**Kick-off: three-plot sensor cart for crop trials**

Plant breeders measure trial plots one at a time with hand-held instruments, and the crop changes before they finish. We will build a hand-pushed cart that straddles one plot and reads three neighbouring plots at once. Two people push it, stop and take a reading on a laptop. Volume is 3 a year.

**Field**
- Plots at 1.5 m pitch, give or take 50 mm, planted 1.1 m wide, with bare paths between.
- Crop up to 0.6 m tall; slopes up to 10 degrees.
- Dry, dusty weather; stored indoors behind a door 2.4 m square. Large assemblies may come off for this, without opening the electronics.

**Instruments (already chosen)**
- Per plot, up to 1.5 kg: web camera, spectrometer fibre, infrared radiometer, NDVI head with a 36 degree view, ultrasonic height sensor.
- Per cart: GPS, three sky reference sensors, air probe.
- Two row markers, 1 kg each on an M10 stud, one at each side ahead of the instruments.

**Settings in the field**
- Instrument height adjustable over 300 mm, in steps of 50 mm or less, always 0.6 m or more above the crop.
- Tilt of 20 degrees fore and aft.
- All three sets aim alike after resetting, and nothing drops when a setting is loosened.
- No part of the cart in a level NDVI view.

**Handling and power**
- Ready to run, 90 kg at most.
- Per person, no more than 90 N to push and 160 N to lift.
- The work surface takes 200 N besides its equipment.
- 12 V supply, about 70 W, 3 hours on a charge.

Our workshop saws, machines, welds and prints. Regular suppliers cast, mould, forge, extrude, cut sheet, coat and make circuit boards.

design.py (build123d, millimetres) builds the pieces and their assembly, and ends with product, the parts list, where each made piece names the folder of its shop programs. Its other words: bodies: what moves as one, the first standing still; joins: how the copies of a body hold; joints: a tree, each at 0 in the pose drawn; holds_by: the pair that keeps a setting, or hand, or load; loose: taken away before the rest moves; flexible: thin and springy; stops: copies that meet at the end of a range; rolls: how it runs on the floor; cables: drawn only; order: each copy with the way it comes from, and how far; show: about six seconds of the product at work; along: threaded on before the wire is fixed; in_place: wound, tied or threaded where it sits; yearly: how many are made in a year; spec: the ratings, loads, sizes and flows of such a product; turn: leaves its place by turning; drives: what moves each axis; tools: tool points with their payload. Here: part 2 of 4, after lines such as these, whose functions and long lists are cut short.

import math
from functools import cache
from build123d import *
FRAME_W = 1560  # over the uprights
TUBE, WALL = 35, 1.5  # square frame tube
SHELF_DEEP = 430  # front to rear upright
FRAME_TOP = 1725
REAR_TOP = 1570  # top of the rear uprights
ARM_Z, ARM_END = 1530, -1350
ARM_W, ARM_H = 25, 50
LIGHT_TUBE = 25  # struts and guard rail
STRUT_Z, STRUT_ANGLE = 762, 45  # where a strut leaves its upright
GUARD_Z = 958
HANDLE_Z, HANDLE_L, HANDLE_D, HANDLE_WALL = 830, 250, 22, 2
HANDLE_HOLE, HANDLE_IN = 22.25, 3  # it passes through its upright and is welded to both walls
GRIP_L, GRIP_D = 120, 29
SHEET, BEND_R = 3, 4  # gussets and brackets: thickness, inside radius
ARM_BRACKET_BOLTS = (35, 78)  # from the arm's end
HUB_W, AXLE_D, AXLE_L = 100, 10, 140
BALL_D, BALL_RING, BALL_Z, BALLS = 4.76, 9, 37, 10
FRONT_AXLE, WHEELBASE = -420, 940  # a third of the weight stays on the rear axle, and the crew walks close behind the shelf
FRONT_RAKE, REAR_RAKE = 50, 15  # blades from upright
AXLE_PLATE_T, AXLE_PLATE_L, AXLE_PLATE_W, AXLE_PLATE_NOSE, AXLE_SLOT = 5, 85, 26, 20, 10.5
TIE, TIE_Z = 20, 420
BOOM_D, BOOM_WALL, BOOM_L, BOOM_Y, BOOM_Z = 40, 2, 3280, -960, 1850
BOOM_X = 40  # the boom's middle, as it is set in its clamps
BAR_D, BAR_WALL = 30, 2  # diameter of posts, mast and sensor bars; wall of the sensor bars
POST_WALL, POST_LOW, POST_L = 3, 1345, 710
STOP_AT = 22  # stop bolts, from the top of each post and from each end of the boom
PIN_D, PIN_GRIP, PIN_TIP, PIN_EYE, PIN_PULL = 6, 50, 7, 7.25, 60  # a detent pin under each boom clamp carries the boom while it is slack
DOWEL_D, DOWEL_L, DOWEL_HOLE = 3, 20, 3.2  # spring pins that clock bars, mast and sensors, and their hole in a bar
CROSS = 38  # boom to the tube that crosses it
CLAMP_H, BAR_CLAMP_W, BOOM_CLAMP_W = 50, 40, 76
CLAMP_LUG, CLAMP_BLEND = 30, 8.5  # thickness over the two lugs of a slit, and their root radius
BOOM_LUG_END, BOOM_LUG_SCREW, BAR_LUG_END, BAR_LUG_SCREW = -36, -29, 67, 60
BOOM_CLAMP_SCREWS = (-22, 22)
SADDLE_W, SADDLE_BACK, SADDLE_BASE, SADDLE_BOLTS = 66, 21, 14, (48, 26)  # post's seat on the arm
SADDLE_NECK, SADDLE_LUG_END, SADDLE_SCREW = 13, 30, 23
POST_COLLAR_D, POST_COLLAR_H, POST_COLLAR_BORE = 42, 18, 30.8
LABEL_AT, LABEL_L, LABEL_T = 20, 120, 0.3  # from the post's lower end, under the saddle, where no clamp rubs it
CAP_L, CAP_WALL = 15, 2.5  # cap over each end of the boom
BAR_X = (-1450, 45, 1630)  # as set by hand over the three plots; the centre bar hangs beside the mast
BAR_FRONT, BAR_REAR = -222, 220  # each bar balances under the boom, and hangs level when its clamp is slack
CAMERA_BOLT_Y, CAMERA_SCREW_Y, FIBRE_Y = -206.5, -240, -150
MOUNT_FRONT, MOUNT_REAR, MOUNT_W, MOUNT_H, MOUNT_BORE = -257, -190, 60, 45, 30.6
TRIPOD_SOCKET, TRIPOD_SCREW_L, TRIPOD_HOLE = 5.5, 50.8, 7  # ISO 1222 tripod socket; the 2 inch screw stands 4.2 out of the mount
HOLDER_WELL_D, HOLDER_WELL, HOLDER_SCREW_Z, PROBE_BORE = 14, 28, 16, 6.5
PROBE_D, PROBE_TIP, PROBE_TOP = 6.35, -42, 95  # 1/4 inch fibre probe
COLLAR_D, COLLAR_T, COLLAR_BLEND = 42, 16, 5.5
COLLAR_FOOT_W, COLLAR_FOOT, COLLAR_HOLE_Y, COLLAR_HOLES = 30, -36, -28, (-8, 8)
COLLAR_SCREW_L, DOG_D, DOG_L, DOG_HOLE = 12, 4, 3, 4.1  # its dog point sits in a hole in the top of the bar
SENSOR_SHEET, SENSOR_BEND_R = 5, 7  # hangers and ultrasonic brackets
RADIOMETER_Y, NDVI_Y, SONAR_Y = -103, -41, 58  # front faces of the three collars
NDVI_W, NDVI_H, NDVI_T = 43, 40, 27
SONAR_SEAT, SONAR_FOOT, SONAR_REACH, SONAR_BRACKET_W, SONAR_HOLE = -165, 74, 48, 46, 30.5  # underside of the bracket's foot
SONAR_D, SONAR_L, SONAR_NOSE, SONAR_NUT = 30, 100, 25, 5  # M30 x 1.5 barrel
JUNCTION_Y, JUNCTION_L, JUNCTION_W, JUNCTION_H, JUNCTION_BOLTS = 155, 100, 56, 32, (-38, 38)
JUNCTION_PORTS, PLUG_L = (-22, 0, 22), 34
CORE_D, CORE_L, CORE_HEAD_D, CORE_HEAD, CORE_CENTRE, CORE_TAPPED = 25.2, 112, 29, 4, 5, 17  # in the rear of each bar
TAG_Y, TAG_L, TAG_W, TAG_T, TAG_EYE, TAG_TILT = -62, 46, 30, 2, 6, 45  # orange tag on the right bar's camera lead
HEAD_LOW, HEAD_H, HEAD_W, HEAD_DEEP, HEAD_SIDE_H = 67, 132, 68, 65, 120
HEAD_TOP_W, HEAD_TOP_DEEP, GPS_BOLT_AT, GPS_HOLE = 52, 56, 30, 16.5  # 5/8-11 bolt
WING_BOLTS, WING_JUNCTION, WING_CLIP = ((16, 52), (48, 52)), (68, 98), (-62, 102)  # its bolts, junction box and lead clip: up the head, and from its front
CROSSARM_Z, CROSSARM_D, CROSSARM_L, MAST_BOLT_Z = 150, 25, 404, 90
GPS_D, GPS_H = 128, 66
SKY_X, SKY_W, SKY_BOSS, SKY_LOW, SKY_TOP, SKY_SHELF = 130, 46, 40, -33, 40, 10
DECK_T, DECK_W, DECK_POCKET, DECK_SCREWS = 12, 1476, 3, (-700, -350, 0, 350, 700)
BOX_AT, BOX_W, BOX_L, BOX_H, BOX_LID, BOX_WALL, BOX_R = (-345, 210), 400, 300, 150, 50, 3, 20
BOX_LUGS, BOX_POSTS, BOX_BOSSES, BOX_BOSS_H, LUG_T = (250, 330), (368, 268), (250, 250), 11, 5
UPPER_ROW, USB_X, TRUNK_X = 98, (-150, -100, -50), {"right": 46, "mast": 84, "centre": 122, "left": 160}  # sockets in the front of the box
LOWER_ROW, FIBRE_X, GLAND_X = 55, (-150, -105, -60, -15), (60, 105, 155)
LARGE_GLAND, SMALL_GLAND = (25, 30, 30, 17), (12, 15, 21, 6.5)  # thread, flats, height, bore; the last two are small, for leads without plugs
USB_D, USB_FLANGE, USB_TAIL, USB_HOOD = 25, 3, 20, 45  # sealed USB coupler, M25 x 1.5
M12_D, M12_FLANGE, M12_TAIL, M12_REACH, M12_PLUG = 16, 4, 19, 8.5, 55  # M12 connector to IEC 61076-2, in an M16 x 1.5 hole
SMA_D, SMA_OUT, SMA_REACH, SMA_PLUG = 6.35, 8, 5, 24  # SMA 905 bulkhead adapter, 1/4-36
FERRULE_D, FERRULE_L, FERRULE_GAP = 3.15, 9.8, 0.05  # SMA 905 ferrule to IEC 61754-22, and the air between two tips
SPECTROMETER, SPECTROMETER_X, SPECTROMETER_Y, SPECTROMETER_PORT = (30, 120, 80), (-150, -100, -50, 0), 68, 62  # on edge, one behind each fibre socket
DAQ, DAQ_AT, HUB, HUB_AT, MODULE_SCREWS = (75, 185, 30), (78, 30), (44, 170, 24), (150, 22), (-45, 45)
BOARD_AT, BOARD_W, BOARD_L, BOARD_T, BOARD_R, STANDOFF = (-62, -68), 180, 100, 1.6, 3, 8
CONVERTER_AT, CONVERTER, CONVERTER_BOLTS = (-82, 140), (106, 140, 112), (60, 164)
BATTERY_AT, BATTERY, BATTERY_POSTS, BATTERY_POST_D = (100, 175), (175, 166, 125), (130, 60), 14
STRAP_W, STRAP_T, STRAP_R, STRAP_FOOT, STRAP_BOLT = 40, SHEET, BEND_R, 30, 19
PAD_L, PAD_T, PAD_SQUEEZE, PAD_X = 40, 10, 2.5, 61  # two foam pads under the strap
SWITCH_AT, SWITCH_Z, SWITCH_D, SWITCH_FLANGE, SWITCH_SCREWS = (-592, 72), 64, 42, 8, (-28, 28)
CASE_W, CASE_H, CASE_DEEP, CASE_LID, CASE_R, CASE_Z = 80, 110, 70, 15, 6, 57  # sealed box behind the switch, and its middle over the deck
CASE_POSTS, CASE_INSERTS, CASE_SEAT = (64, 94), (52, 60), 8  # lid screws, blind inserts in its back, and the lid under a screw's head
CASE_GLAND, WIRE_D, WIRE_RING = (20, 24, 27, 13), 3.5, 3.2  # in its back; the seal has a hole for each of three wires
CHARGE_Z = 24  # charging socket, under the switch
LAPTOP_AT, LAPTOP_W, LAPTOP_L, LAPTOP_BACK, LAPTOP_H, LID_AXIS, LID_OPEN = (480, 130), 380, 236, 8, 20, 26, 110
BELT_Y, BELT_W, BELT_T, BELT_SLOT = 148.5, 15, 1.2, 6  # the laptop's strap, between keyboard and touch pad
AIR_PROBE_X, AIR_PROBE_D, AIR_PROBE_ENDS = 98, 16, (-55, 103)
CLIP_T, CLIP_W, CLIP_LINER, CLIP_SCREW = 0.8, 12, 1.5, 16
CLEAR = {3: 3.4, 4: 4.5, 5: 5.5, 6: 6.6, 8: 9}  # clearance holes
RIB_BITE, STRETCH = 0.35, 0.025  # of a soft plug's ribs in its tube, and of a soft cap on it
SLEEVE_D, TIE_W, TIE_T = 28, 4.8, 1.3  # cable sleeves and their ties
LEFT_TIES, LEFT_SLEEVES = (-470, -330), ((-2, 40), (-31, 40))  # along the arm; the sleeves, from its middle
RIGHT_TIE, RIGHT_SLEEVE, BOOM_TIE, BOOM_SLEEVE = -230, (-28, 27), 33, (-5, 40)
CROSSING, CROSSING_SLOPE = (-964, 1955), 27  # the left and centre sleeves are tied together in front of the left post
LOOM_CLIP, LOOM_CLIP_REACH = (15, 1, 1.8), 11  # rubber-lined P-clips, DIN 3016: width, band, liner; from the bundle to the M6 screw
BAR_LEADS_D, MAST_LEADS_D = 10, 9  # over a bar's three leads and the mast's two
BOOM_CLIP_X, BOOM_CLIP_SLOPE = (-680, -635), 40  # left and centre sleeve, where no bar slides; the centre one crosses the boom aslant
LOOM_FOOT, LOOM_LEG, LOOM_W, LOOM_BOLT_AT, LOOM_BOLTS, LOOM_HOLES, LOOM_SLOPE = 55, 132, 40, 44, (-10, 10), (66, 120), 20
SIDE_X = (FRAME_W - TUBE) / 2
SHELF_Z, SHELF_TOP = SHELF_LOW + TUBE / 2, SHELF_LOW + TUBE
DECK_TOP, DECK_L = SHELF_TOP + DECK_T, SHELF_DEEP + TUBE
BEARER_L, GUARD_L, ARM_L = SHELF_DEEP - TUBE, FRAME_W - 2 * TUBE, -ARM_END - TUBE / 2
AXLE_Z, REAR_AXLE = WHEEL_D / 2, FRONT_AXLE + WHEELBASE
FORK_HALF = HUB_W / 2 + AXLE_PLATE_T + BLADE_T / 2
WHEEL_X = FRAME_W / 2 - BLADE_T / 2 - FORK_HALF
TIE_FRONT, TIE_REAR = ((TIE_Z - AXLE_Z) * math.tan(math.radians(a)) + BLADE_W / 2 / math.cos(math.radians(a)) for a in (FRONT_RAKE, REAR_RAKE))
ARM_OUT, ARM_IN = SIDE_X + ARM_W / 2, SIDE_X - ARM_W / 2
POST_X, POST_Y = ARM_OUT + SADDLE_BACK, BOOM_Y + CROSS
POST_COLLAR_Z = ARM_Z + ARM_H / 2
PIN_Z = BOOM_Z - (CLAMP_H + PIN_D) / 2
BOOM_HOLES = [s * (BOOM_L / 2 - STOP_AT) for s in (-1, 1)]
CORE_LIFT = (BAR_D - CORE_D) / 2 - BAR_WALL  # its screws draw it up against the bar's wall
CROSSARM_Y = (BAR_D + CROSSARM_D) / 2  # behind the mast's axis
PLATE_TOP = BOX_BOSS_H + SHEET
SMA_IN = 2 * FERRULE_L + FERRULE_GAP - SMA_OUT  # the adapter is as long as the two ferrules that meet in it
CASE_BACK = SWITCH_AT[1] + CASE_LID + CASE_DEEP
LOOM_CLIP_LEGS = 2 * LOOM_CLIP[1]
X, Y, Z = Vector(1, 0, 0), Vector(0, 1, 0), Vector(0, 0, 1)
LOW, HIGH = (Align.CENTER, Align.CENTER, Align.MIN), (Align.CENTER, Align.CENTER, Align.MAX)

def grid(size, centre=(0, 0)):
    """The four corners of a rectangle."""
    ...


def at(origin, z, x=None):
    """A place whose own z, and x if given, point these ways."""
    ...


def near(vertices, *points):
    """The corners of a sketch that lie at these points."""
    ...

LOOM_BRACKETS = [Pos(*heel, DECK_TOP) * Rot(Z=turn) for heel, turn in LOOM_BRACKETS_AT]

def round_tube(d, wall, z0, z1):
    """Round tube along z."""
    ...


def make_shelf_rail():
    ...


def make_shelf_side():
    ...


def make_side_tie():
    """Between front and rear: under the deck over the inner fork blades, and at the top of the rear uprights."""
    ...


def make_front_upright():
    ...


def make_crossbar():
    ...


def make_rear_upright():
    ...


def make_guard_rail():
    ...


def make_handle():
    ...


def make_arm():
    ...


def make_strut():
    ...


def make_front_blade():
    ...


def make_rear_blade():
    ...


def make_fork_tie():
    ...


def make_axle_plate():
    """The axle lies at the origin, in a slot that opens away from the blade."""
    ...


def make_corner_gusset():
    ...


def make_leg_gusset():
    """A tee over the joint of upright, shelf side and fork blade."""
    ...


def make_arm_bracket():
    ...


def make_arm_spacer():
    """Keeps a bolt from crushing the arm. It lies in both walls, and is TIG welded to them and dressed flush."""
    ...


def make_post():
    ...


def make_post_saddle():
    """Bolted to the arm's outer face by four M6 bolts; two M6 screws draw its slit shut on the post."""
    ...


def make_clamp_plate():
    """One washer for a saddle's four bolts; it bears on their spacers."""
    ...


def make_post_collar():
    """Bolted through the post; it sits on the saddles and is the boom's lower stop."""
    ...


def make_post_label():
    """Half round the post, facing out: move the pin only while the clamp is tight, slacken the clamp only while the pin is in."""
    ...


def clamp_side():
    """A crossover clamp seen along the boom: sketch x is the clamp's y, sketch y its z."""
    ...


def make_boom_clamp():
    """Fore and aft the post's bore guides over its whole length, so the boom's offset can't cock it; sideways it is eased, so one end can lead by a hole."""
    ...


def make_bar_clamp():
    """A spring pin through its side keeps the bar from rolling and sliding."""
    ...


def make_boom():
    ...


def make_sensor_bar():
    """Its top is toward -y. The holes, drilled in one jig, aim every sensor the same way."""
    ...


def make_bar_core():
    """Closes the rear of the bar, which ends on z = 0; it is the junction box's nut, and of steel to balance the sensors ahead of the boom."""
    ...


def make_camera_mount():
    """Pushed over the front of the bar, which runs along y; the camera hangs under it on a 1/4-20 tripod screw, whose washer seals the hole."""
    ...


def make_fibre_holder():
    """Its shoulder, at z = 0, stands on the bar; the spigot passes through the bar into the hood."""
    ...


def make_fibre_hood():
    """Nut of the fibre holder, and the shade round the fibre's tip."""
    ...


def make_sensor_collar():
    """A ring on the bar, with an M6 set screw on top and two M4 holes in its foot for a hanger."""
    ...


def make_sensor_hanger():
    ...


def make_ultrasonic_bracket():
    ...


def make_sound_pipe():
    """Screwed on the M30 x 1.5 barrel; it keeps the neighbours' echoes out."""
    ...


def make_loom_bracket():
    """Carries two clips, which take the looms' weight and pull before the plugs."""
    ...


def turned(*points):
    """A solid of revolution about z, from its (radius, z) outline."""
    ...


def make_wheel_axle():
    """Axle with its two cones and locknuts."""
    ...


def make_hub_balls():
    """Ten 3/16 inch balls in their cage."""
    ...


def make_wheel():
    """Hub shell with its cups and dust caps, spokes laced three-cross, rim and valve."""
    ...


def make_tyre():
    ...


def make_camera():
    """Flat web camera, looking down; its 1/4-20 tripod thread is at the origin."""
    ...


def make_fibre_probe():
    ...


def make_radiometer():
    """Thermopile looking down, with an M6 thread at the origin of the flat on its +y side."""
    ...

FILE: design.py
def make_ndvi_head():
    """Two-band head looking down, with an M6 thread at the origin of its back."""
    with BuildPart() as head:
        Box(NDVI_W, NDVI_T, NDVI_H, align=(Align.CENTER, Align.MAX, Align.CENTER))
        fillet(head.edges().filter_by(Axis.Z), 5)
        with Locations(*[(x, -NDVI_T / 2, -NDVI_H / 2) for x in (-10, 10)]):
            Hole(6, 5)  # 36 degree field stops
        with Locations((0, -NDVI_T / 2, NDVI_H / 2)):
            Cone(4, 3, 6, align=LOW)
        with Locations(at((0, 0, 0), Y)):
            Hole(3, 9)
    return head.part


def make_sky_ndvi_head():
    with BuildPart() as head:
        Box(NDVI_W, NDVI_H, NDVI_T, align=LOW)
        fillet(head.edges().filter_by(Axis.Z), 5)
        with Locations(*[(x, 0, NDVI_T) for x in (-10, 10)]):
            Cylinder(7, 3)  # PTFE diffusers
        Hole(3, 9)
    return head.part


def make_pyranometer():
    with BuildPart() as sensor:
        add(turned((0, 0), (12, 0), (12, 22), (9, 25), (4, 25), (4, 26), (0, 26)))
        Hole(3, 9)
    return sensor.part


def make_cosine_corrector():
    """M8 stem, with an SMA 905 socket under it."""
    return turned((0, -28), (3.2, -28), (3.2, -18), (4, -18), (4, 0), (8, 0), (8, 24), (6, 26), (0, 26))


def make_ultrasonic_sensor():
    """M30 x 1.5 barrel; z = 0 is the underside of the bracket."""
    r, top = SONAR_D / 2, SONAR_L - SONAR_NOSE
    return turned((0, 1 - SONAR_NOSE), (r - 3, 1 - SONAR_NOSE), (r - 3, -SONAR_NOSE), (r - 1, -SONAR_NOSE), (r, 1 - SONAR_NOSE), (r, top - 1), (r - 1, top), (6, top), (4, top + 10), (0, top + 10))


def make_junction_box():
    """Potted M12 distribution box: three sockets on top, the trunk lead at the rear."""
    with BuildPart() as box:
        Box(JUNCTION_W, JUNCTION_L, JUNCTION_H, align=LOW)
        fillet(box.edges().filter_by(Axis.Z), 8)
        fillet(box.faces().sort_by(Axis.Z)[-1].edges(), 4)
        with Locations(*[(0, y, JUNCTION_H) for y in JUNCTION_BOLTS]):
            CounterBoreHole(CLEAR[4] / 2, 4.5, JUNCTION_H - 12)
        with Locations(*[(0, y, JUNCTION_H) for y in JUNCTION_PORTS]):
            Hole(6, 9)
        with Locations(at((0, JUNCTION_L / 2, JUNCTION_H / 2), Y)):
            Cone(8, 5, 12, align=LOW)
    return box.part


def make_sensor_plug():
    """A-coded M12 plug, moulded on a sensor's lead."""
    return turned((0, -8), (6, -8), (6, 0), (7.5, 0), (7.5, 9), (6, 10), (6, PLUG_L - 12), (3.5, PLUG_L), (0, PLUG_L))


def make_gps_receiver():
    """Smart antenna with a 5/8-11 thread."""
    r = GPS_D / 2
    with BuildPart() as gps:
        with BuildSketch(Plane.XZ) as side:
            Polygon((0, 0), (r - 24, 0), (r - 3, 13), (r, 13), (r, GPS_H - 4), (0, GPS_H), align=None)
            fillet(near(side.vertices(), (r, GPS_H - 4)), 24)
        revolve(axis=Axis.Z)
        Hole(15.875 / 2, 20)
        with Locations(at((0, r - 14, 20), Y)):
            Cylinder(7, 28, align=LOW)  # socket
    return gps.part


def make_air_probe():
    low, top = AIR_PROBE_ENDS
    r = AIR_PROBE_D / 2
    with BuildPart() as probe:
        add(turned((0, low), (3.5, low), (r, low + 14), (r, top - 3), (r - 3, top), (0, top)))
        with Locations(*[(0, 0, top - 8 - 6 * k) for k in range(6)]):  # louvres of the shield
            add(round_tube(AIR_PROBE_D + 2, 3.5, -1, 1), mode=Mode.SUBTRACT)
    return probe.part


# ---------------------------------------------------------------- Bought: electrics

def make_enclosure():
    with BuildPart() as box:
        with BuildSketch():
            RectangleRounded(BOX_W, BOX_L, BOX_R)
        extrude(amount=BOX_H)
        with BuildSketch(Plane.XY.offset(BOX_WALL)):
            RectangleRounded(BOX_W - 2 * BOX_WALL, BOX_L - 2 * BOX_WALL, BOX_R - BOX_WALL)
            with Locations(*grid(BOX_POSTS)):
                Circle(8, mode=Mode.SUBTRACT)
            with Locations(*grid((BOX_W - 14, BOX_L - 14))):
                Rectangle(18, 18, mode=Mode.SUBTRACT)
        extrude(amount=BOX_H, mode=Mode.SUBTRACT)
        with Locations(*grid(BOX_BOSSES)):
            Cylinder(7, BOX_BOSS_H, align=LOW)
        with BuildSketch():  # feet
            with Locations(*grid((BOX_LUGS[0], BOX_LUGS[1] - 7))):
                RectangleRounded(26, 27, 4)
            with Locations(*grid(BOX_LUGS)):
                Circle(CLEAR[5] / 2, mode=Mode.SUBTRACT)
        extrude(amount=LUG_T)
        with Locations(*[(x, y, BOX_BOSS_H) for x, y in grid(BOX_BOSSES)]):
            Hole(2, 8.5)
        with Locations(*[(x, y, BOX_H) for x, y in grid(BOX_POSTS)]):
            Hole(2.5, 14)
        for xs, z, d in ((USB_X, UPPER_ROW, USB_D), (TRUNK_X.values(), UPPER_ROW, M12_D), (FIBRE_X, LOWER_ROW, SMA_D),
                         (GLAND_X[:1], LOWER_ROW, LARGE_GLAND[0]), (GLAND_X[1:], LOWER_ROW, SMALL_GLAND[0])):
            with Locations(*[at((x, -BOX_L / 2, z), -Y) for x in xs]):
                Hole(d / 2 + 0.1, BOX_WALL + 1)
    return box.part


def make_enclosure_lid():
    with BuildPart() as lid:
        with BuildSketch():
            RectangleRounded(BOX_W, BOX_L, BOX_R)
        extrude(amount=BOX_LID)
        fillet(lid.faces().sort_by(Axis.Z)[-1].edges(), BOX_R - 2)
        chamfer(lid.faces().sort_by(Axis.Z)[0].edges(), 1)
        with BuildPart(mode=Mode.SUBTRACT) as room:
            with BuildSketch():
                RectangleRounded(BOX_W - 2 * BOX_WALL, BOX_L - 2 * BOX_WALL, BOX_R - BOX_WALL)
            extrude(amount=BOX_LID - BOX_WALL)
            fillet(room.faces().sort_by(Axis.Z)[-1].edges(), BOX_R - 2 - BOX_WALL)
            with Locations(*grid((BOX_W - 16, BOX_L - 16))):
                Box(34, 34, 2 * BOX_LID, mode=Mode.SUBTRACT)
        with Locations(*[(x, y, BOX_LID) for x, y in grid(BOX_POSTS)]):
            CounterBoreHole(CLEAR[5] / 2, 5.5, BOX_LID - 10)
    return lid.part


def make_switch_box():
    """Its back lies on z = 0."""
    with BuildPart() as box:
        with BuildSketch():
            RectangleRounded(CASE_W, CASE_H, CASE_R)
        extrude(amount=CASE_DEEP)
        extrude(Plane.XY.offset(BOX_WALL) * case_room(), amount=CASE_DEEP, mode=Mode.SUBTRACT)
        with Locations(*grid(CASE_INSERTS)):
            Cylinder(5, BOX_BOSS_H, align=LOW)
        with Locations(*[at((x, y, 0), -Z) for x, y in grid(CASE_INSERTS)]):
            Hole(2, 8.5)
        with Locations(*[(x, y, CASE_DEEP) for x, y in grid(CASE_POSTS)]):
            Hole(2, 11)
        Hole(CASE_GLAND[0] / 2 + 0.1, BOX_WALL)
    return box.part


def case_room():
    """Inside the switch box's gasket; the lid screws stand outside it."""
    with BuildSketch() as room:
        Rectangle(CASE_W - 2 * BOX_WALL, CASE_H - 2 * BOX_WALL)
        with Locations(*grid((CASE_W, CASE_H))):
            RectangleRounded(CASE_W - CASE_POSTS[0] + 12, CASE_H - CASE_POSTS[1] + 12, CASE_R, mode=Mode.SUBTRACT)
    return room.sketch


def make_switch_box_lid():
    """The panel of the switch and the charging socket."""
    with BuildPart() as lid:
        with BuildSketch():
            RectangleRounded(CASE_W, CASE_H, CASE_R)
        extrude(amount=CASE_LID)
        chamfer(lid.faces().filter_by(Plane.XY).edges(), 1)
        extrude(case_room(), amount=CASE_LID - BOX_WALL, mode=Mode.SUBTRACT)
        with Locations(*[(x, y, CASE_LID) for x, y in grid(CASE_POSTS)]):
            CounterBoreHole(CLEAR[4] / 2, 4, CASE_LID - CASE_SEAT)
        for x, z, d in ((0, SWITCH_Z, SWITCH_D + 1), *[(x, SWITCH_Z, CLEAR[4]) for x in SWITCH_SCREWS], (0, CHARGE_Z, M12_D + 0.2)):
            with Locations((x, z - CASE_Z, CASE_LID)):
                Hole(d / 2, BOX_WALL)
    return lid.part


def cable_gland(d, flats, high, bore):
    """Metric thread of 1.5 pitch, with its sealing ring on z = 0."""
    r = flats / 2 - 0.5
    with BuildPart() as gland:
        add(turned((0, -10), (d / 2, -10), (d / 2, 0), (r, 0), (r, 0.75 * high), (0.9 * r, 0.9 * high), (0.7 * r, high), (0, high)))
        with BuildSketch(Plane.XY.offset(1), Plane.XY.offset(high / 3)):
            RegularPolygon(flats / 2, 6, major_radius=False)
        extrude(amount=high / 4)
        Hole(bore / 2)
    return gland.part


WIRE_HOLES = [WIRE_RING * X.rotate(Axis.Z, a) for a in (30, 150, 270)]  # battery plus, switched plus, the socket's minus


def make_switch_gland():
    with BuildPart() as gland:
        add(cable_gland(*CASE_GLAND))
        with Locations((0, 0, CASE_GLAND[2])):  # seal
            Cylinder(CASE_GLAND[3] / 2, 12, align=HIGH)
        with Locations(*WIRE_HOLES):
            Hole(WIRE_D / 2)
    return gland.part


def make_usb_socket():
    """Sealed coupler, its flange on z = 0; the USB socket lies in the threaded collar."""
    r, top = USB_D / 2, USB_FLANGE + 10
    with BuildPart() as socket:
        add(turned((0, -USB_TAIL), (r, -USB_TAIL), (r, 0), (r + 3.5, 0), (r + 3.5, USB_FLANGE), (r, USB_FLANGE), (r, top), (0, top)))
        with Locations((0, 0, top), (0, 0, -USB_TAIL)):
            Box(12.5, 5.1, 18, mode=Mode.SUBTRACT)
    return socket.part


def make_usb_hood():
    """Screwed over a USB plug and sealed on its lead."""
    r = USB_D / 2
    return turned((r, 0), (r + 3, 0), (r + 3, 14), (r, 16), (r - 1, USB_HOOD - 14), (7, USB_HOOD - 10), (7, USB_HOOD), (0, USB_HOOD), (0, 11), (r, 11))


def make_m12_socket():
    """Front mounted, its flange on z = 0; the contacts and the key are not drawn."""
    r = M12_D / 2
    return turned((0, -M12_TAIL), (4, -M12_TAIL), (4, 4 - M12_TAIL), (r, 4 - M12_TAIL), (r, 0), (r + 2, 0), (r + 2, M12_FLANGE - 0.4), (r + 1.6, M12_FLANGE), (6, M12_FLANGE),
                  (6, M12_FLANGE - 9), (4.2, M12_FLANGE - 9), (4.2, M12_FLANGE - 0.5), (0, M12_FLANGE - 0.5))


def m12_plug(*outline):
    """Its shoulder lies on z = 0, over the threaded ring."""
    return turned((0, 0.5), (4.35, 0.5), (4.35, -M12_REACH), (6, -M12_REACH), (6, 0), *outline)


def make_trunk_plug():
    top = M12_PLUG - M12_REACH
    return m12_plug((10, 0), (10, 5.5), (9.5, 5.5), (9.5, top - 10), (8.7, top - 10), (8.7, top), (0, top))


def make_charge_cap():
    return m12_plug((8, 0), (8, 6), (7, 7), (0, 7))


def make_fibre_socket():
    with BuildPart() as socket:
        add(round_tube(SMA_D, SMA_D / 4, -SMA_IN, SMA_OUT))
        add(nut(SMA_D, 9.5, 2))
    return socket.part


def make_fibre_plug():
    """The socket's end lies on z = 0."""
    r = FERRULE_D / 2
    with BuildPart() as plug:
        add(turned((0, -FERRULE_L), (r - 0.3, -FERRULE_L), (r, 0.3 - FERRULE_L), (r, 0), (3.5, 0), (3.5, 8), (2, SMA_PLUG), (0, SMA_PLUG)))
        with Locations((0, 0, -SMA_REACH)):
            add(nut(SMA_D, 8, SMA_REACH + 3))
    return plug.part


def module(size):
    """A case that stands on z = 0, with two M4 threads in its underside."""
    with BuildPart() as case:
        Box(*size, align=LOW)
        fillet(case.edges().filter_by(Axis.Y), 3)
        with Locations(*[(0, y) for y in MODULE_SCREWS]):
            Hole(2, 8)
    return case.part


def make_spectrometer():
    with BuildPart() as unit:
        add(module(SPECTROMETER))
        with Locations(at((0, -SPECTROMETER[1] / 2, SPECTROMETER_PORT), -Y)):  # SMA 905 socket
            Cylinder(4, 10, align=LOW)
        with Locations((0, 30, SPECTROMETER[2])):  # USB socket
            Box(9, 14, 8, align=LOW)
    return unit.part


def make_acquisition_unit():
    with BuildPart() as unit:
        add(module(DAQ))
        with Locations(*[(s * (DAQ[0] / 2 - 9), y, DAQ[2]) for s in (-1, 1) for y in (-24, 0, 24, 48)]):  # screw terminals
            Box(9, 21, 9, align=LOW)
        with Locations((0, -70, DAQ[2])):  # D-sub socket
            Box(54, 13, 9, align=LOW)
        with Locations((0, 78, DAQ[2])):  # USB socket
            Box(12, 11, 9, align=LOW)
    return unit.part


HUB_PORTS = [13 * (k - 5.5) for k in range(12)]  # ten ports, the host and the supply


def make_usb_hub():
    with BuildPart() as unit:
        add(module(HUB))
        with Locations(*[(0, y, HUB[2]) for y in HUB_PORTS]):
            Box(16, 8, 8, align=LOW)
    return unit.part


def make_converter():
    w, l, h = CONVERTER
    with BuildPart() as unit:
        Box(w, l, h, align=LOW)
        fillet(unit.edges().filter_by(Axis.Y).group_by(Axis.Z)[-1], 5)
        with Locations(*[(12 * k, 0, h) for k in range(-3, 4)]):  # fins
            Box(7, 2 * l, 36, mode=Mode.SUBTRACT)
        with BuildSketch():
            RectangleRounded(w - 16, CONVERTER_BOLTS[1] + 16, 5)
            with GridLocations(*CONVERTER_BOLTS, 2, 2):
                Circle(CLEAR[5] / 2, mode=Mode.SUBTRACT)
        extrude(amount=LUG_T)
        with Locations(*[at((0, s * l / 2, 50), s * Y) for s in (-1, 1)]):  # input in front, output behind
            Cone(8, 5, 10, align=LOW)
    return unit.part


BATTERY_TERMINALS = [(s * BATTERY_POSTS[0] / 2, BATTERY_POSTS[1]) for s in (-1, 1)]  # plus, minus


def make_battery():
    with BuildPart() as battery:
        Box(*BATTERY, align=LOW)
        fillet(battery.edges().filter_by(Axis.Z), 6)
        with BuildSketch(Plane.XY.offset(BATTERY[2] - 18)):  # seam of the lid
            Rectangle(2 * BATTERY[0], 2 * BATTERY[1])
            RectangleRounded(BATTERY[0] - 2, BATTERY[1] - 2, 5, mode=Mode.SUBTRACT)
        extrude(amount=1.5, mode=Mode.SUBTRACT)
        with Locations(*[(x, y, BATTERY[2]) for x, y in BATTERY_TERMINALS]):
            Cylinder(BATTERY_POST_D / 2, 4)
            Hole(2.5, 9)
    return battery.part


def lug(length, height):
    """A tongue with an M5 eye at the origin, and a body toward +y."""
    with BuildPart() as piece:
        with BuildSketch():
            SlotCenterPoint((0, 6), (0, 0), 11)
            Circle(2.65, mode=Mode.SUBTRACT)
        extrude(amount=1)
        with Locations((0, 10, 0)):
            Box(height, length, height, align=(Align.CENTER, Align.MIN, Align.MIN))
        fillet(piece.edges().filter_by(Axis.Y).group_by(Axis.Z)[-1], height / 3)
    return piece.part


def make_terminal_fuse():
    return lug(34, 16)


def make_ring_terminal():
    return lug(12, 7)


def make_battery_pad():
    """Hangs from z = 0; the strap squeezes it by a quarter."""
    with BuildPart() as pad:
        Box(PAD_L, STRAP_W, PAD_T - PAD_SQUEEZE + 0.3, align=HIGH)  # drawn squeezed, pressing on the battery
    return pad.part


def make_terminal_boot():
    """Stretched over a battery post, with a notch for the lug's tongue."""
    with BuildPart() as boot:
        Cylinder(9.8, 9, align=LOW)
        fillet(boot.faces().sort_by(Axis.Z)[-1].edges(), 3)
        Cylinder(BATTERY_POST_D / 2 / (1 + STRETCH), 6.5, align=LOW, mode=Mode.SUBTRACT)
        Box(11, 12, 3, align=(Align.CENTER, Align.MIN, Align.MIN), mode=Mode.SUBTRACT)
    return boot.part


def make_main_switch():
    """Its flange lies on the front of the panel, on z = 0."""
    with BuildPart() as switch:
        with BuildSketch():
            RectangleRounded(68, 48, 8)
            with Locations(*[(x, 0) for x in SWITCH_SCREWS]):
                Circle(CLEAR[4] / 2, mode=Mode.SUBTRACT)
        extrude(amount=SWITCH_FLANGE)
        Cylinder(SWITCH_D / 2, 36, align=HIGH)
        with Locations(*[(x, 0, -36) for x in (-10, 10)]):  # terminals
            Cylinder(4, 8, align=HIGH)
        add(turned((0, -14), (8, -14), (8, -10), (5, -10), (5, SWITCH_FLANGE), (0, SWITCH_FLANGE)), mode=Mode.SUBTRACT)
    return switch.part


def make_switch_knob():
    """Its spindle is captive in the switch."""
    low = SWITCH_FLANGE + 0.5
    with BuildPart() as knob:
        add(turned((0, -14), (7.95, -14), (7.95, -10.05), (4.95, -10.05), (4.95, low), (23, low), (23, low + 8), (19, low + 12), (0, low + 12)))
        with BuildSketch(Plane.XY.offset(low + 12)):
            SlotOverall(38, 11, rotation=90)
        extrude(amount=12)
    return knob.part


def make_laptop_base():
    """The lid's hinge runs along x through the origin."""
    top = LAPTOP_H - LID_AXIS
    with BuildPart() as base:
        with BuildSketch(Plane.XY.offset(top)):
            with Locations((0, -LAPTOP_BACK)):
                RectangleRounded(LAPTOP_W, LAPTOP_L + LAPTOP_BACK, 8, align=(Align.CENTER, Align.MIN))
        extrude(amount=-LAPTOP_H)
        with Locations((0, 85, top)):  # keyboard well
            Box(330, 110, 4, mode=Mode.SUBTRACT)
            with GridLocations(21, 21, 15, 5):
                Box(18, 18, 1.6, align=HIGH)
        with Locations((0, 85, top - 1.6)):
            Box(312, 102, 0.4, align=HIGH)
        with Locations((0, 188, top)):  # touch pad
            Box(105, 62, 1, mode=Mode.SUBTRACT)
        with Locations(*[(s * 150, 0, 0) for s in (-1, 1)]):  # hinge towers
            Cylinder(5, 30, rotation=(0, 90, 0))
            Box(30, 10, -top, align=HIGH)
        Cylinder(2, 300, rotation=(0, 90, 0))
    return base.part


def make_laptop_lid():
    with BuildPart() as lid:
        with BuildSketch(Plane.XY.offset(LAPTOP_H - LID_AXIS)):
            with Locations((0, 12)):
                RectangleRounded(LAPTOP_W, LAPTOP_L - 12, 8, align=(Align.CENTER, Align.MIN))
        extrude(amount=8)
        fillet(lid.faces().sort_by(Axis.Z)[-1].edges(), 3)
        with Locations((0, LAPTOP_L / 2 + 8, LAPTOP_H - LID_AXIS)):  # 15.6 inch screen
            Box(345, 194, 2, mode=Mode.SUBTRACT)
        Cylinder(5, 269.6, rotation=(0, 90, 0))
        with Locations((0, 9, -1)):
            Box(260, 16, 5)
        Cylinder(2.05, LAPTOP_W, rotation=(0, 90, 0), mode=Mode.SUBTRACT)
    return lid.part


# ---------------------------------------------------------------- Bought: fasteners and fittings

SOCKET_HEAD = {4: (7, 3), 5: (8.5, 4), 6: (10, 5), 6.35: (9.5, 4.76)}  # ISO 4762: head, key
BUTTON_HEAD = {3: (5.7, 1.65, 2), 4: (7.6, 2.2, 2.5), 5: (9.5, 2.75, 3), 6: (10.5, 3.3, 4)}  # ISO 7380: head, height, key
LOCKNUT = {4: (7, 3.2, 5), 5: (8, 4.7, 6.2), 6: (10, 5.2, 7), 10: (16, 8.4, 11.4)}  # ISO 10511: across flats, hexagon, overall
WASHER = {5: (5.3, 10, 1), 6: (6.4, 12, 1.6), 10: (10.5, 20, 2)}  # ISO 7089
WIDE_WASHER = {5: (5.3, 15, 1), 6: (6.4, 18, 1.6)}  # ISO 7093, on printed pieces


def keyed(solid, key, top, depth):
    """The solid with a hexagon socket in its top."""
    with BuildPart() as piece:
        add(solid)
        with BuildSketch(Plane.XY.offset(top)):
            RegularPolygon(key / 2, 6, major_radius=False)
        extrude(amount=-depth, mode=Mode.SUBTRACT)
    return piece.part


def shank(d, length):
    return (0, -length), (d / 2 - 0.5, -length), (d / 2, 0.5 - length), (d / 2, 0)


@cache
def cap_screw(d, length):
    head, key = SOCKET_HEAD[d]
    return keyed(turned(*shank(d, length), (head / 2, 0), (head / 2, 0.9 * d), (0.45 * head, d), (0, d)), key, d, 0.55 * d)


@cache
def button_screw(d, length):
    head, high, key = BUTTON_HEAD[d]
    return keyed(turned(*shank(d, length), (head / 2, 0), (head / 2, 0.15 * high), (0.42 * head, 0.6 * high), (0.6 * key, high), (0, high)), key, high, 0.7 * high)


def set_screw(d, length):
    return keyed(turned(*shank(d, length), (0, 0)), d / 2, 0, 3)


def make_collar_screw():
    """M6 set screw; the shoulder over its dog point lies on z = 0."""
    top = COLLAR_SCREW_L - DOG_L
    return keyed(turned((0, -DOG_L), (DOG_D / 2 - 0.3, -DOG_L), (DOG_D / 2, 0.3 - DOG_L), (DOG_D / 2, 0), (3, 0), (3, top), (0, top)), 3, top, 3)


def make_spring_pin():
    with BuildPart() as pin:
        add(round_tube(DOWEL_D, 0.6, -DOWEL_L, 0))
        chamfer(pin.edges().filter_by(GeomType.CIRCLE).group_by(SortBy.RADIUS)[-1], 0.3)
        Box(0.36, DOWEL_D, 2 * DOWEL_L, align=(Align.CENTER, Align.MAX, Align.CENTER), mode=Mode.SUBTRACT)
    return pin.part


def make_height_pin():
    """Its shoulder lies on z = 0."""
    r, length = PIN_D / 2, PIN_GRIP + PIN_TIP
    with BuildPart() as pin:
        add(turned((0, -length), (r - 0.9, -length), (r, 0.9 - length), (r, 0), (r + 2, 0), (r + 2, 2), (r, 2), (r, 10), (0, 10)))
        with Locations(*[(s * (r + 1.75), 0, 2) for s in (-1, 1)]):  # flats
            Box(PIN_D, PIN_D, 8, align=LOW, mode=Mode.SUBTRACT)
        with Locations(at((0, 0, PIN_EYE), X)):
            Hole(1.25)
        with Locations(at((r, 0, -PIN_GRIP - 1.25), X)):  # the sprung ball that keeps it in is drawn pressed into its seat
            Hole(1.25, 1.3)
        with Locations((r - 1.3, 0, -PIN_GRIP - 1.25)):
            Sphere(1.2)
    return pin.part


def make_pin_ring():
    """Hangs toward -y from the pin's eye."""
    with BuildPart() as ring:
        with Locations((0, -11.75, PIN_EYE)):
            Torus(11.75, 0.75)
    return ring.part


@cache
def tapping_screw(length):
    """4.8 mm pan head."""
    with BuildPart() as screw:
        add(turned((0, -length), (0.5, -length), (2.4, 3.8 - length), (2.4, 0), (4.55, 0), (4.55, 2.3), (3, 4), (0, 4)))
        with Locations((0, 0, 4), Pos(0, 0, 4) * Rot(Z=90)):
            Box(4.6, 1, 4, mode=Mode.SUBTRACT)
    return screw.part


@cache
def nut(d, flats, high, overall=0):
    with BuildPart() as piece:
        with BuildSketch():
            RegularPolygon(flats / 2, 6, major_radius=False)
        extrude(amount=high)
        if overall:  # nylon insert
            Cylinder(0.45 * flats, overall, align=LOW)
        Hole(d / 2)
    return piece.part


def locknut(d):
    return nut(d, *LOCKNUT[d])


@cache
def washer(d):
    bore, outside, thick = WASHER[d]
    return round_tube(outside, (outside - bore) / 2, 0, thick)


@cache
def wide_washer(d):
    bore, outside, thick = WIDE_WASHER[d]
    return round_tube(outside, (outside - bore) / 2, 0, thick)


def make_gps_bolt():
    with BuildPart() as bolt:
        add(turned(*shank(15.875, 19), (0, 0)))
        with BuildSketch():
            RegularPolygon(23.8 / 2, 6, major_radius=False)
        extrude(amount=10)
    return bolt.part


def make_standoff():
    with BuildPart() as standoff:
        with BuildSketch():
            RegularPolygon(2.75, 6, major_radius=False, rotation=30)
        extrude(amount=STANDOFF)
        Cylinder(1.5, 6, align=HIGH)
        with Locations((0, 0, STANDOFF)):
            Hole(1.5, 6)
    return standoff.part


def tube_plug(w, h, wall):
    """Ribbed plug; the tube's end lies on z = 0. A round one has no h."""
    with BuildPart() as plug:
        for inset, z, high, mode in ((0, 0, 4, Mode.ADD), (wall + 1.2, -13, 13, Mode.ADD), *[(wall - RIB_BITE, -3 * k, 1, Mode.ADD) for k in (1, 2, 3, 4)], (wall + 2.8, -13, 13, Mode.SUBTRACT)):
            with BuildSketch(Plane.XY.offset(z)):
                if h:
                    RectangleRounded(w - 2 * inset, h - 2 * inset, max(2 * wall - inset, 0.5))
                else:
                    Circle(w / 2 - inset)
            extrude(amount=high, mode=mode)
        fillet(plug.faces().sort_by(Axis.Z)[-1].edges(), 1.5)
    return plug.part


def tube_cap(d, outside, length):
    """Soft cap or grip; the tube's end lies on z = 0."""
    with BuildPart() as cap:
        r = d / 2 / (1 + STRETCH)
        add(turned((r, -length), (outside / 2, -length), (outside / 2, 4), (0, 4), (0, 0), (r, 0)))
        fillet(cap.faces().sort_by(Axis.Z)[-1].edges(), 2)
    return cap.part

def cable_tie(section, *sleeves):
    """Drawn tight round a section and the cable sleeves that lie on it, with its head underneath."""
    with BuildPart() as tie:
        with BuildSketch() as band:
            add(section)
            with Locations(*sleeves):
                Circle(SLEEVE_D / 2 + 1.5)
            hull = make_hull()
            offset(amount=TIE_T)
            with Locations((0, section.bounding_box().min.Y)):
                Rectangle(7, 6, align=(Align.CENTER, Align.MAX))
            add(hull, mode=Mode.SUBTRACT)
        extrude(amount=TIE_W / 2, both=True)
    return tie.part


def arm_tie(*sleeves):
    with BuildSketch() as arm:
        RectangleRounded(ARM_W, ARM_H, 2 * WALL)
    return cable_tie(arm.sketch, *sleeves)


def make_boom_tie():
    with BuildSketch() as section:
        add(clamp_side())
        split(bisect_by=Plane.YZ.offset(CLAMP_H / 2), keep=Keep.BOTTOM)
    return cable_tie(section.sketch, BOOM_SLEEVE)


def sleeve_tie(*sleeves):
    """Drawn tight round sleeves that lie one on the other, along y."""
    with BuildSketch() as inside:
        with Locations(*sleeves):
            Circle(SLEEVE_D / 2)
        if len(sleeves) > 1:
            Rectangle(SLEEVE_D, math.dist(*sleeves))
    with BuildPart() as tie:
        with BuildSketch():
            offset(inside.sketch, TIE_T)
            with Locations((0, inside.sketch.bounding_box().min.Y)):
                Rectangle(7, 6, align=(Align.CENTER, Align.MAX))
            add(inside.sketch, mode=Mode.SUBTRACT)
        extrude(amount=TIE_W / 2, both=True)
    return tie.part


def make_laptop_strap():
    """Drawn tight over the laptop, through the deck, whose underside is y = 0, and round the bearer."""
    high = DECK_T - DECK_POCKET + LAPTOP_H
    with BuildPart() as strap:
        with BuildSketch():
            Rectangle(LAPTOP_W, high, align=(Align.CENTER, Align.MIN))
            with Locations((WHEEL_X - FORK_HALF - LAPTOP_AT[0], -TUBE / 2)):
                RectangleRounded(TUBE, TUBE, 2 * WALL)
            hull = make_hull()
            offset(amount=BELT_T)
            with Locations((-LAPTOP_W / 2, high - 8)):  # buckle
                Rectangle(4, 10, align=(Align.MAX, Align.CENTER))
            add(hull, mode=Mode.SUBTRACT)
        extrude(amount=BELT_W / 2, both=True)
    return strap.part


def make_lead_tag():
    """Pushed sideways on the lead, which its eye, at the origin, grips."""
    with BuildPart() as tag:
        with BuildSketch():
            with Locations((TAG_EYE, 0)):
                RectangleRounded(TAG_L, TAG_W, 4, align=(Align.MAX, Align.CENTER))
            Circle(2, mode=Mode.SUBTRACT)
            Rectangle(TAG_EYE, 3, align=(Align.MIN, Align.CENTER), mode=Mode.SUBTRACT)
        extrude(amount=TAG_T)
    return tag.part


CLIP_AXIS = AIR_PROBE_D / 2 + CLIP_LINER + CLIP_T


def p_clip(d, reach, screw, w, t, liner):
    """Rubber-lined P-clip, drawn closed: the screw passes through the origin, and the bundle runs along y, on its -x side."""
    axis = d / 2 + liner + t
    with BuildPart() as clip:
        with BuildSketch(Plane.XZ):
            with Locations((-reach, axis)):
                Circle(axis)
            with Locations((-reach, 0)):
                Rectangle(reach + w / 2, 2 * t, align=(Align.MIN, Align.MIN))
            with Locations((-reach, axis)):
                Circle(d / 2, mode=Mode.SUBTRACT)
        extrude(amount=w / 2, both=True)
        Hole(WASHER[screw][0] / 2)
    return clip.part


def make_probe_clip():
    return p_clip(AIR_PROBE_D, CLIP_SCREW, 5, CLIP_W, CLIP_T, CLIP_LINER)


def loom_clip(d):
    return p_clip(d, d / 2 + LOOM_CLIP_REACH, 6, *LOOM_CLIP)


def bundle_in(d):
    """The middle of a loom clip's bundle, from its screw."""
    return Vector(-d / 2 - LOOM_CLIP_REACH, 0, d / 2 + LOOM_CLIP[1] + LOOM_CLIP[2])


# ---------------------------------------------------------------- Where the copies stand

SIDES = (-1, 1)  # left, right


def blade_place(x, rear):
    """On the axle, with x up the fork blade and z across the cart."""
    way = Z.rotate(Axis.X, REAR_RAKE if rear else -FRONT_RAKE)
    return at((x, REAR_AXLE if rear else FRONT_AXLE, AXLE_Z), -X if rear else X, way)


WHEELS = [(s * WHEEL_X, rear) for rear in (False, True) for s in SIDES]
WHEEL_PLACES = [at((x, REAR_AXLE if rear else FRONT_AXLE, AXLE_Z), X) for x, rear in WHEELS]
AXLE_ENDS = [p * at((0, 0, s * (HUB_W / 2 + AXLE_PLATE_T)), s * Z) for p in WHEEL_PLACES for s in SIDES]
BLADE_X = [s * WHEEL_X + k * FORK_HALF for s in SIDES for k in SIDES]
SADDLES = [at((s * POST_X, POST_Y, ARM_Z), s * Z, s * X) for s in SIDES]
SADDLE_HOLES = [at((s * (ARM_IN - SHEET), y, z), -s * X) for s in SIDES for y, z in grid(SADDLE_BOLTS, (POST_Y, ARM_Z))]
BRACKET_HOLES = [at((s * ARM_IN, ARM_END + y, ARM_Z), -s * X) for s in SIDES for y in ARM_BRACKET_BOLTS]
SPACERS = [*BRACKET_HOLES, *[p * Pos(0, 0, -SHEET) for p in SADDLE_HOLES]]
COLLAR_BOLTS = [at((s * (POST_X + POST_COLLAR_D / 2), POST_Y, POST_COLLAR_Z + POST_COLLAR_H / 2), s * X) for s in SIDES]
STOP_BOLTS = [at((s * POST_X, POST_Y - BAR_D / 2, POST_LOW + POST_L - STOP_AT), -Y) for s in SIDES]
HEIGHT_PINS = [at((s * POST_X, BOOM_Y + BAR_LUG_END, PIN_Z), Y, -X) for s in SIDES]
END_BOLTS = [at((BOOM_X + x, BOOM_Y, BOOM_Z + BOOM_D / 2), Z, Y) for x in BOOM_HOLES]
BOOM_CLAMPS = [Pos(-POST_X, BOOM_Y, BOOM_Z), Pos(POST_X, BOOM_Y, BOOM_Z)]
BAR_CLAMPS = [*[Pos(x, BOOM_Y, BOOM_Z) * Rot(X=-90) for x in BAR_X], Pos(0, BOOM_Y, BOOM_Z)]  # the last holds the mast
BARS = [Pos(x, BOOM_Y, BOOM_Z - CROSS) for x in BAR_X]
COLLARS = [bar * at((0, y, 0), -Y) for bar in BARS for y in (RADIOMETER_Y, NDVI_Y, SONAR_Y)]
HANGERS = [bar * at((0, y, 0), -Y) for bar in BARS for y in (RADIOMETER_Y, NDVI_Y)]
SONARS = [bar * Pos(0, SONAR_Y - SONAR_REACH, SONAR_SEAT) for bar in BARS]
MAST = Pos(0, POST_Y, BOOM_Z)
HEAD = MAST * at((0, -BAR_D / 2 - SHEET, HEAD_LOW), Y, Z)
WING = HEAD * at((0, -HEAD_W / 2, 0), -Y, X)
MAST_JUNCTION, MAST_CLIP = (WING * at((up, back, 0), -Z, -Y) for up, back in (WING_JUNCTION, WING_CLIP))
JUNCTIONS = [*[bar * Pos(0, JUNCTION_Y, BAR_D / 2) for bar in BARS], MAST_JUNCTION]
TRUNK_OUT = at((0, JUNCTION_L / 2 + 12, JUNCTION_H / 2), Y)  # on a junction box
GPS = MAST * Pos(0, GPS_BOLT_AT - SHEET - BAR_D / 2, HEAD_LOW + HEAD_H)
SKY = MAST * Pos(SKY_X, CROSSARM_Y, CROSSARM_Z)
BOX = Pos(*BOX_AT, DECK_TOP)
USB_SOCKETS, TRUNK_SOCKETS = ([BOX * at((x, -BOX_L / 2, UPPER_ROW), -Y) for x in xs] for xs in (USB_X, TRUNK_X.values()))
FIBRE_SOCKETS, GLANDS = ([BOX * at((x, -BOX_L / 2, LOWER_ROW), -Y) for x in xs] for xs in (FIBRE_X, GLAND_X))
TRUNKS = dict(zip(TRUNK_X, TRUNK_SOCKETS))
PLATE = BOX * Pos(0, 0, PLATE_TOP)
BOARD = PLATE * Pos(*BOARD_AT, STANDOFF)
BATTERY_PLACE = Pos(*BATTERY_AT, DECK_TOP - DECK_POCKET)
TERMINALS = [BATTERY_PLACE * Pos(x, y, BATTERY[2] + 2) for x, y in BATTERY_TERMINALS]
CASE = at((SWITCH_AT[0], CASE_BACK, DECK_TOP + CASE_Z), -Y)
SWITCH_GLAND = CASE * Rot(Y=180)
SWITCH = at((*SWITCH_AT, DECK_TOP + SWITCH_Z), -Y)
CHARGE = SWITCH * Pos(0, CHARGE_Z - SWITCH_Z)
LAPTOP = Pos(*LAPTOP_AT, DECK_TOP - DECK_POCKET + LID_AXIS)
CLIP = at((AIR_PROBE_X + CLIP_SCREW, SHELF_DEEP - LIGHT_TUBE / 2, GUARD_Z), -Y)
AIR_PROBE = Pos(AIR_PROBE_X, SHELF_DEEP - LIGHT_TUBE / 2 - CLIP_AXIS, GUARD_Z)

# Loom clips, each by its screw. On the boom, a sleeve's clip is bolted back to back to one round the boom.
LEAD_SIDES = (1, -1, -1)  # toward its sleeve
BAR_CLIPS = [bar * at((0, BAR_REAR + CORE_HEAD, CORE_LIFT), Y, -s * X) for bar, s in zip(BARS, LEAD_SIDES)]
BOOM_CLIPS = [at((x, BOOM_Y + s * bundle_in(BOOM_D).Z, BOOM_Z + bundle_in(BOOM_D).X), -s * Y, -Z) for x, s in zip(BOOM_CLIP_X, (1, -1))]
LOOM_CLIPS = [[p * at((0, 0, z), X, -Z) for z in LOOM_HOLES] for p in LOOM_BRACKETS]
BOOM_SLEEVE_CLIPS = [at(BOOM_CLIPS[0].position, Y, X), at(BOOM_CLIPS[1].position, -Y, -Z.rotate(Axis.Y, BOOM_CLIP_SLOPE))]
DECK_SLEEVE_CLIPS = [LOOM_CLIPS[0][1], LOOM_CLIPS[0][0], LOOM_CLIPS[1][0] * Rot(Z=LOOM_SLOPE)]  # left, centre, right
MAST_CLIPS = [MAST_CLIP, LOOM_CLIPS[1][1]]
CLIP_BOLTS = [*[(p, LOOM_CLIP_LEGS) for p in BOOM_SLEEVE_CLIPS], *[(p, SHEET) for p in (*MAST_CLIPS, *DECK_SLEEVE_CLIPS)]]  # each with what lies under its clip
LOOM_TIE = at((-POST_X, *CROSSING), X.rotate(Axis.Y, CROSSING_SLOPE), Y)
# The ends of the left, centre and right sleeve, each with the way into it
MOUTHS = [at((-1265, -740, 1620), (2, -1, 4)), at((-320, -490, 1545), (-5, -2, 1)), at((1505, -880, 1765), (-4, 0, 1))]
TAILS = [at((-400, -70, 945), (-4, 0, -1)), at((-560, -75, 845), (-12, 3, 1)), at((-210, -85, 825), (4, 1, 0))]


def behind(place, grip):
    """The place of the nut or washer on a bolt that stands at place and passes through grip."""
    return place * at((0, 0, -grip), -Z)


if __name__ == "__main__":
    shelf_rail, shelf_side, side_tie, front_upright, rear_upright = make_shelf_rail(), make_shelf_side(), make_side_tie(), make_front_upright(), make_rear_upright()
    arm, strut, handle, front_blade, rear_blade, fork_tie = make_arm(), make_strut(), make_handle(), make_front_blade(), make_rear_blade(), make_fork_tie()
    axle_plate, corner_gusset, leg_gusset, arm_bracket = make_axle_plate(), make_corner_gusset(), make_leg_gusset(), make_arm_bracket()
    arm_spacer, small_gland, left_tie = make_arm_spacer(), cable_gland(*SMALL_GLAND), arm_tie(*LEFT_SLEEVES)
    wheel, wheel_axle, hub_balls, tyre = make_wheel(), make_wheel_axle(), make_hub_balls(), make_tyre()
    post, post_saddle, clamp_plate, post_collar, boom_clamp, bar_clamp = make_post(), make_post_saddle(), make_clamp_plate(), make_post_collar(), make_boom_clamp(), make_bar_clamp()
    sensor_bar, camera_mount, fibre_holder, fibre_hood = make_sensor_bar(), make_camera_mount(), make_fibre_holder(), make_fibre_hood()
    sensor_collar, sensor_hanger, ultrasonic_bracket, sound_pipe = make_sensor_collar(), make_sensor_hanger(), make_ultrasonic_bracket(), make_sound_pipe()
    camera, fibre_probe, radiometer, ndvi_head, ultrasonic_sensor = make_camera(), make_fibre_probe(), make_radiometer(), make_ndvi_head(), make_ultrasonic_sensor()
    junction_box, sensor_plug, spectrometer, standoff = make_junction_box(), make_sensor_plug(), make_spectrometer(), make_standoff()
    usb_socket, usb_hood, m12_socket, trunk_plug, fibre_socket, fibre_plug = make_usb_socket(), make_usb_hood(), make_m12_socket(), make_trunk_plug(), make_fibre_socket(), make_fibre_plug()
    height_pin, pin_ring, spring_pin, collar_screw = make_height_pin(), make_pin_ring(), make_spring_pin(), make_collar_screw()
    upright_plug, arm_plug, post_plug = tube_plug(TUBE, TUBE, WALL), tube_plug(ARM_H, ARM_W, WALL), tube_plug(BAR_D, 0, POST_WALL)
    bar_core, handle_plug, probe_screw = make_bar_core(), tube_plug(HANDLE_D, 0, HANDLE_WALL), set_screw(5, 16)
    battery_pad, terminal_boot, loom_bracket, end_tie = make_battery_pad(), make_terminal_boot(), make_loom_bracket(), sleeve_tie((0, 0))
    bar_clip, mast_clip, sleeve_clip, boom_clip = (loom_clip(d) for d in (BAR_LEADS_D, MAST_LEADS_D, SLEEVE_D, BOOM_D))
    grip, boom_cap, post_label = tube_cap(HANDLE_D, GRIP_D, GRIP_L), tube_cap(BOOM_D, BOOM_D + 2 * CAP_WALL, CAP_L), make_post_label()

    assembly = Compound(children=[
        Pos(0, 0, SHELF_Z) * shelf_rail,  # Shelf rail-1
        Pos(0, SHELF_DEEP, SHELF_Z) * Rot(Z=180) * shelf_rail,  # Shelf rail-2
        *[at((s * SIDE_X, 0, SHELF_Z), s * Z, Y) * shelf_side for s in SIDES],  # Shelf side
        *[at((s * (WHEEL_X - FORK_HALF), TUBE / 2, SHELF_Z), X, Y) * side_tie for s in SIDES],  # Side tie
        *[at((s * SIDE_X, TUBE / 2, ARM_Z), X, Y) * side_tie for s in SIDES],  # Side tie
        *[at((s * SIDE_X, 0, SHELF_TOP), -s * Y, Z) * front_upright for s in SIDES],  # Front upright
        *[at((s * SIDE_X, SHELF_DEEP, SHELF_TOP), Y, Z) * rear_upright for s in SIDES],  # Rear upright
        at((0, 0, FRAME_TOP - TUBE / 2), Y, X) * make_crossbar(),  # Crossbar-1
        *[at((s * GUARD_L / 2, s * SHEET / 2, FRAME_TOP - TUBE), -s * Y, -s * X) * corner_gusset for s in SIDES],  # Corner gusset
        Pos(0, SHELF_DEEP, GUARD_Z) * make_guard_rail(),  # Guard rail-1
        *[at((s * FRAME_W / 2, SHELF_DEEP, HANDLE_Z), s * X) * handle for s in SIDES],  # Handle
        *[at((s * SIDE_X, -TUBE / 2, ARM_Z), s * Z, -Y) * arm for s in SIDES],  # Arm
        *[at((s * SIDE_X, -TUBE / 2, STRUT_Z), -X, (-Y).rotate(Axis.X, -STRUT_ANGLE)) * strut for s in SIDES],  # Strut
        *[blade_place(x, False) * front_blade for x in BLADE_X],  # Front blade
        *[blade_place(x, True) * rear_blade for x in BLADE_X],  # Rear blade
        *[blade_place(x + s * (HUB_W + AXLE_PLATE_T) / 2, rear) * Pos(0, 0, -AXLE_PLATE_T / 2) * axle_plate for x, rear in WHEELS for s in SIDES],  # Axle plate
        *[at((x, FRONT_AXLE + TIE_FRONT, TIE_Z), X, Y) * fork_tie for x in BLADE_X],  # Fork tie
        *[at((s * (FRAME_W + SHEET) / 2, y, SHELF_Z), k * X, k * Y) * Pos(0, 0, -SHEET / 2) * leg_gusset for y, k in ((0, 1), (SHELF_DEEP, -1)) for s in SIDES],  # Leg gusset
        *[at((s * SIDE_X, SHELF_DEEP, REAR_TOP), Z) * upright_plug for s in SIDES],  # Upright plug
        *[at((s * SIDE_X, ARM_END, ARM_Z), -Y, Z) * arm_plug for s in SIDES],  # Arm plug
        *[at((s * (FRAME_W / 2 + HANDLE_L), SHELF_DEEP, HANDLE_Z), s * X) * grip for s in SIDES],  # Grip
        *[at((s * (FRAME_W / 2 - TUBE - HANDLE_IN), SHELF_DEEP, HANDLE_Z), -s * X) * handle_plug for s in SIDES],  # Handle plug
        *[at((s * ARM_OUT, ARM_END, ARM_Z), s * X, -Y) * arm_bracket for s in SIDES],  # Arm bracket
        *[p * Pos(0, 0, WASHER[6][2]) * button_screw(6, 40) for p in BRACKET_HOLES],  # Bracket bolt
        *[p * washer(6) for p in BRACKET_HOLES],  # Bracket washer
        *[behind(p, 0) * arm_spacer for p in SPACERS],  # Arm spacer
        *[behind(p, ARM_W + SHEET) * locknut(6) for p in BRACKET_HOLES],  # Bracket nut

        *[p * wheel_axle for p in WHEEL_PLACES],  # Wheel axle
        *[p * Pos(0, 0, s * BALL_Z) * hub_balls for p in WHEEL_PLACES for s in SIDES],  # Hub balls
        *[p * wheel for p in WHEEL_PLACES],  # Wheel
        *[p * tyre for p in WHEEL_PLACES],  # Tyre
        *[p * washer(10) for p in AXLE_ENDS],  # Axle washer
        *[p * Pos(0, 0, WASHER[10][2]) * locknut(AXLE_D) for p in AXLE_ENDS],  # Axle nut

        *[p * post_saddle for p in SADDLES],  # Post saddle
        *[at((s * ARM_IN, POST_Y, ARM_Z), -s * X) * clamp_plate for s in SIDES],  # Clamp plate
        *[p * button_screw(6, 40) for p in SADDLE_HOLES],  # Saddle bolt
        *[p * at((SADDLE_SCREW, CLAMP_LUG / 2, s * SADDLE_BOLTS[1] / 2), Y) * cap_screw(6, 30) for p in SADDLES for s in SIDES],  # Saddle screw
        Pos(-POST_X, POST_Y, POST_LOW) * post,  # Black post-1
        Pos(POST_X, POST_Y, POST_LOW) * post,  # Bright post-1
        *[at((s * POST_X, POST_Y, z), way) * post_plug for z, way in ((POST_LOW + POST_L, Z), (POST_LOW, -Z)) for s in SIDES],  # Post plug
        *[at((s * POST_X, POST_Y, POST_LOW + LABEL_AT), Z, s * X) * post_label for s in SIDES],  # Post label
        *[Pos(s * POST_X, POST_Y, POST_COLLAR_Z) * post_collar for s in SIDES],  # Post collar
        *[p * cap_screw(5, 50) for p in COLLAR_BOLTS],  # Collar bolt
        *[behind(p, POST_COLLAR_D) * locknut(5) for p in COLLAR_BOLTS],  # Collar nut
        *[p * cap_screw(5, 40) for p in STOP_BOLTS],  # Stop bolt
        *[behind(p, BAR_D) * locknut(5) for p in STOP_BOLTS],  # Stop nut
        *[p * height_pin for p in HEIGHT_PINS],  # Height pin
        *[p * pin_ring for p in HEIGHT_PINS],  # Pin ring

        at((BOOM_X, BOOM_Y, BOOM_Z), X) * make_boom(),  # Boom-1
        *[at((BOOM_X + s * BOOM_L / 2, BOOM_Y, BOOM_Z), s * X) * boom_cap for s in SIDES],  # Boom cap
        *[p * cap_screw(5, 50) for p in END_BOLTS],  # End bolt
        *[behind(p, BOOM_D) * locknut(5) for p in END_BOLTS],  # End nut
        *[p * boom_clamp for p in BOOM_CLAMPS],  # Boom clamp
        *[p * Pos(x, BOOM_LUG_SCREW, CLAMP_LUG / 2) * cap_screw(6, 30) for p in BOOM_CLAMPS for x in BOOM_CLAMP_SCREWS],  # Boom screw
        *[p * at((CLAMP_LUG / 2, BAR_LUG_SCREW, 0), X) * cap_screw(6, 30) for p in BOOM_CLAMPS],  # Height screw
        *[p * bar_clamp for p in BAR_CLAMPS],  # Bar clamp
        *[p * Pos(0, BOOM_LUG_SCREW, CLAMP_LUG / 2) * cap_screw(6, 30) for p in BAR_CLAMPS],  # Pitch screw
        *[p * at((CLAMP_LUG / 2, BAR_LUG_SCREW, 0), X) * cap_screw(6, 30) for p in BAR_CLAMPS],  # Bar screw
        *[p * at((BAR_CLAMP_W / 2, CROSS, 0), X) * spring_pin for p in BAR_CLAMPS],  # Bar pin

        *[p * at((0, 0, 0), Y) * sensor_bar for p in BARS],  # Sensor bar
        *[p * at((0, BAR_REAR, CORE_LIFT), Y) * bar_core for p in BARS],  # Bar core
        *[p * camera_mount for p in BARS],  # Camera mount
        *[p * at((s * MOUNT_W / 2, CAMERA_BOLT_Y, 0), s * X) * wide_washer(5) for p in BARS for s in SIDES],  # Mount washer
        *[p * at((MOUNT_W / 2 + WIDE_WASHER[5][2], CAMERA_BOLT_Y, 0), X) * cap_screw(5, 70) for p in BARS],  # Mount bolt
        *[p * at((-MOUNT_W / 2 - WIDE_WASHER[5][2], CAMERA_BOLT_Y, 0), -X) * locknut(5) for p in BARS],  # Mount nut
        *[p * Pos(0, CAMERA_SCREW_Y, -MOUNT_H / 2) * camera for p in BARS],  # Camera
        *[p * Pos(0, CAMERA_SCREW_Y, MOUNT_H / 2) * wide_washer(6) for p in BARS],  # Tripod washer
        *[p * Pos(0, CAMERA_SCREW_Y, MOUNT_H / 2 + WIDE_WASHER[6][2]) * cap_screw(6.35, TRIPOD_SCREW_L) for p in BARS],  # Tripod screw
        *[p * Pos(0, FIBRE_Y, BAR_D / 2) * fibre_holder for p in BARS],  # Fibre holder
        *[p * Pos(0, FIBRE_Y, -BAR_D / 2) * fibre_hood for p in BARS],  # Fibre hood
        *[p * Pos(0, FIBRE_Y, 0) * fibre_probe for p in BARS],  # Fibre probe
        *[p * at((PROBE_D / 2 + 16, FIBRE_Y, BAR_D / 2 + HOLDER_SCREW_Z), X) * probe_screw for p in BARS],  # Probe screw
        *[p * sensor_collar for p in COLLARS],  # Sensor collar
        *[p * at((0, BAR_D / 2, -COLLAR_T / 2), Y) * collar_screw for p in COLLARS],  # Collar screw
        *[p * Pos(x, COLLAR_HOLE_Y, SENSOR_SHEET) * button_screw(4, 12) for p in COLLARS for x in COLLAR_HOLES],  # Hanger screw
        *[p * sensor_hanger for p in HANGERS],  # Sensor hanger
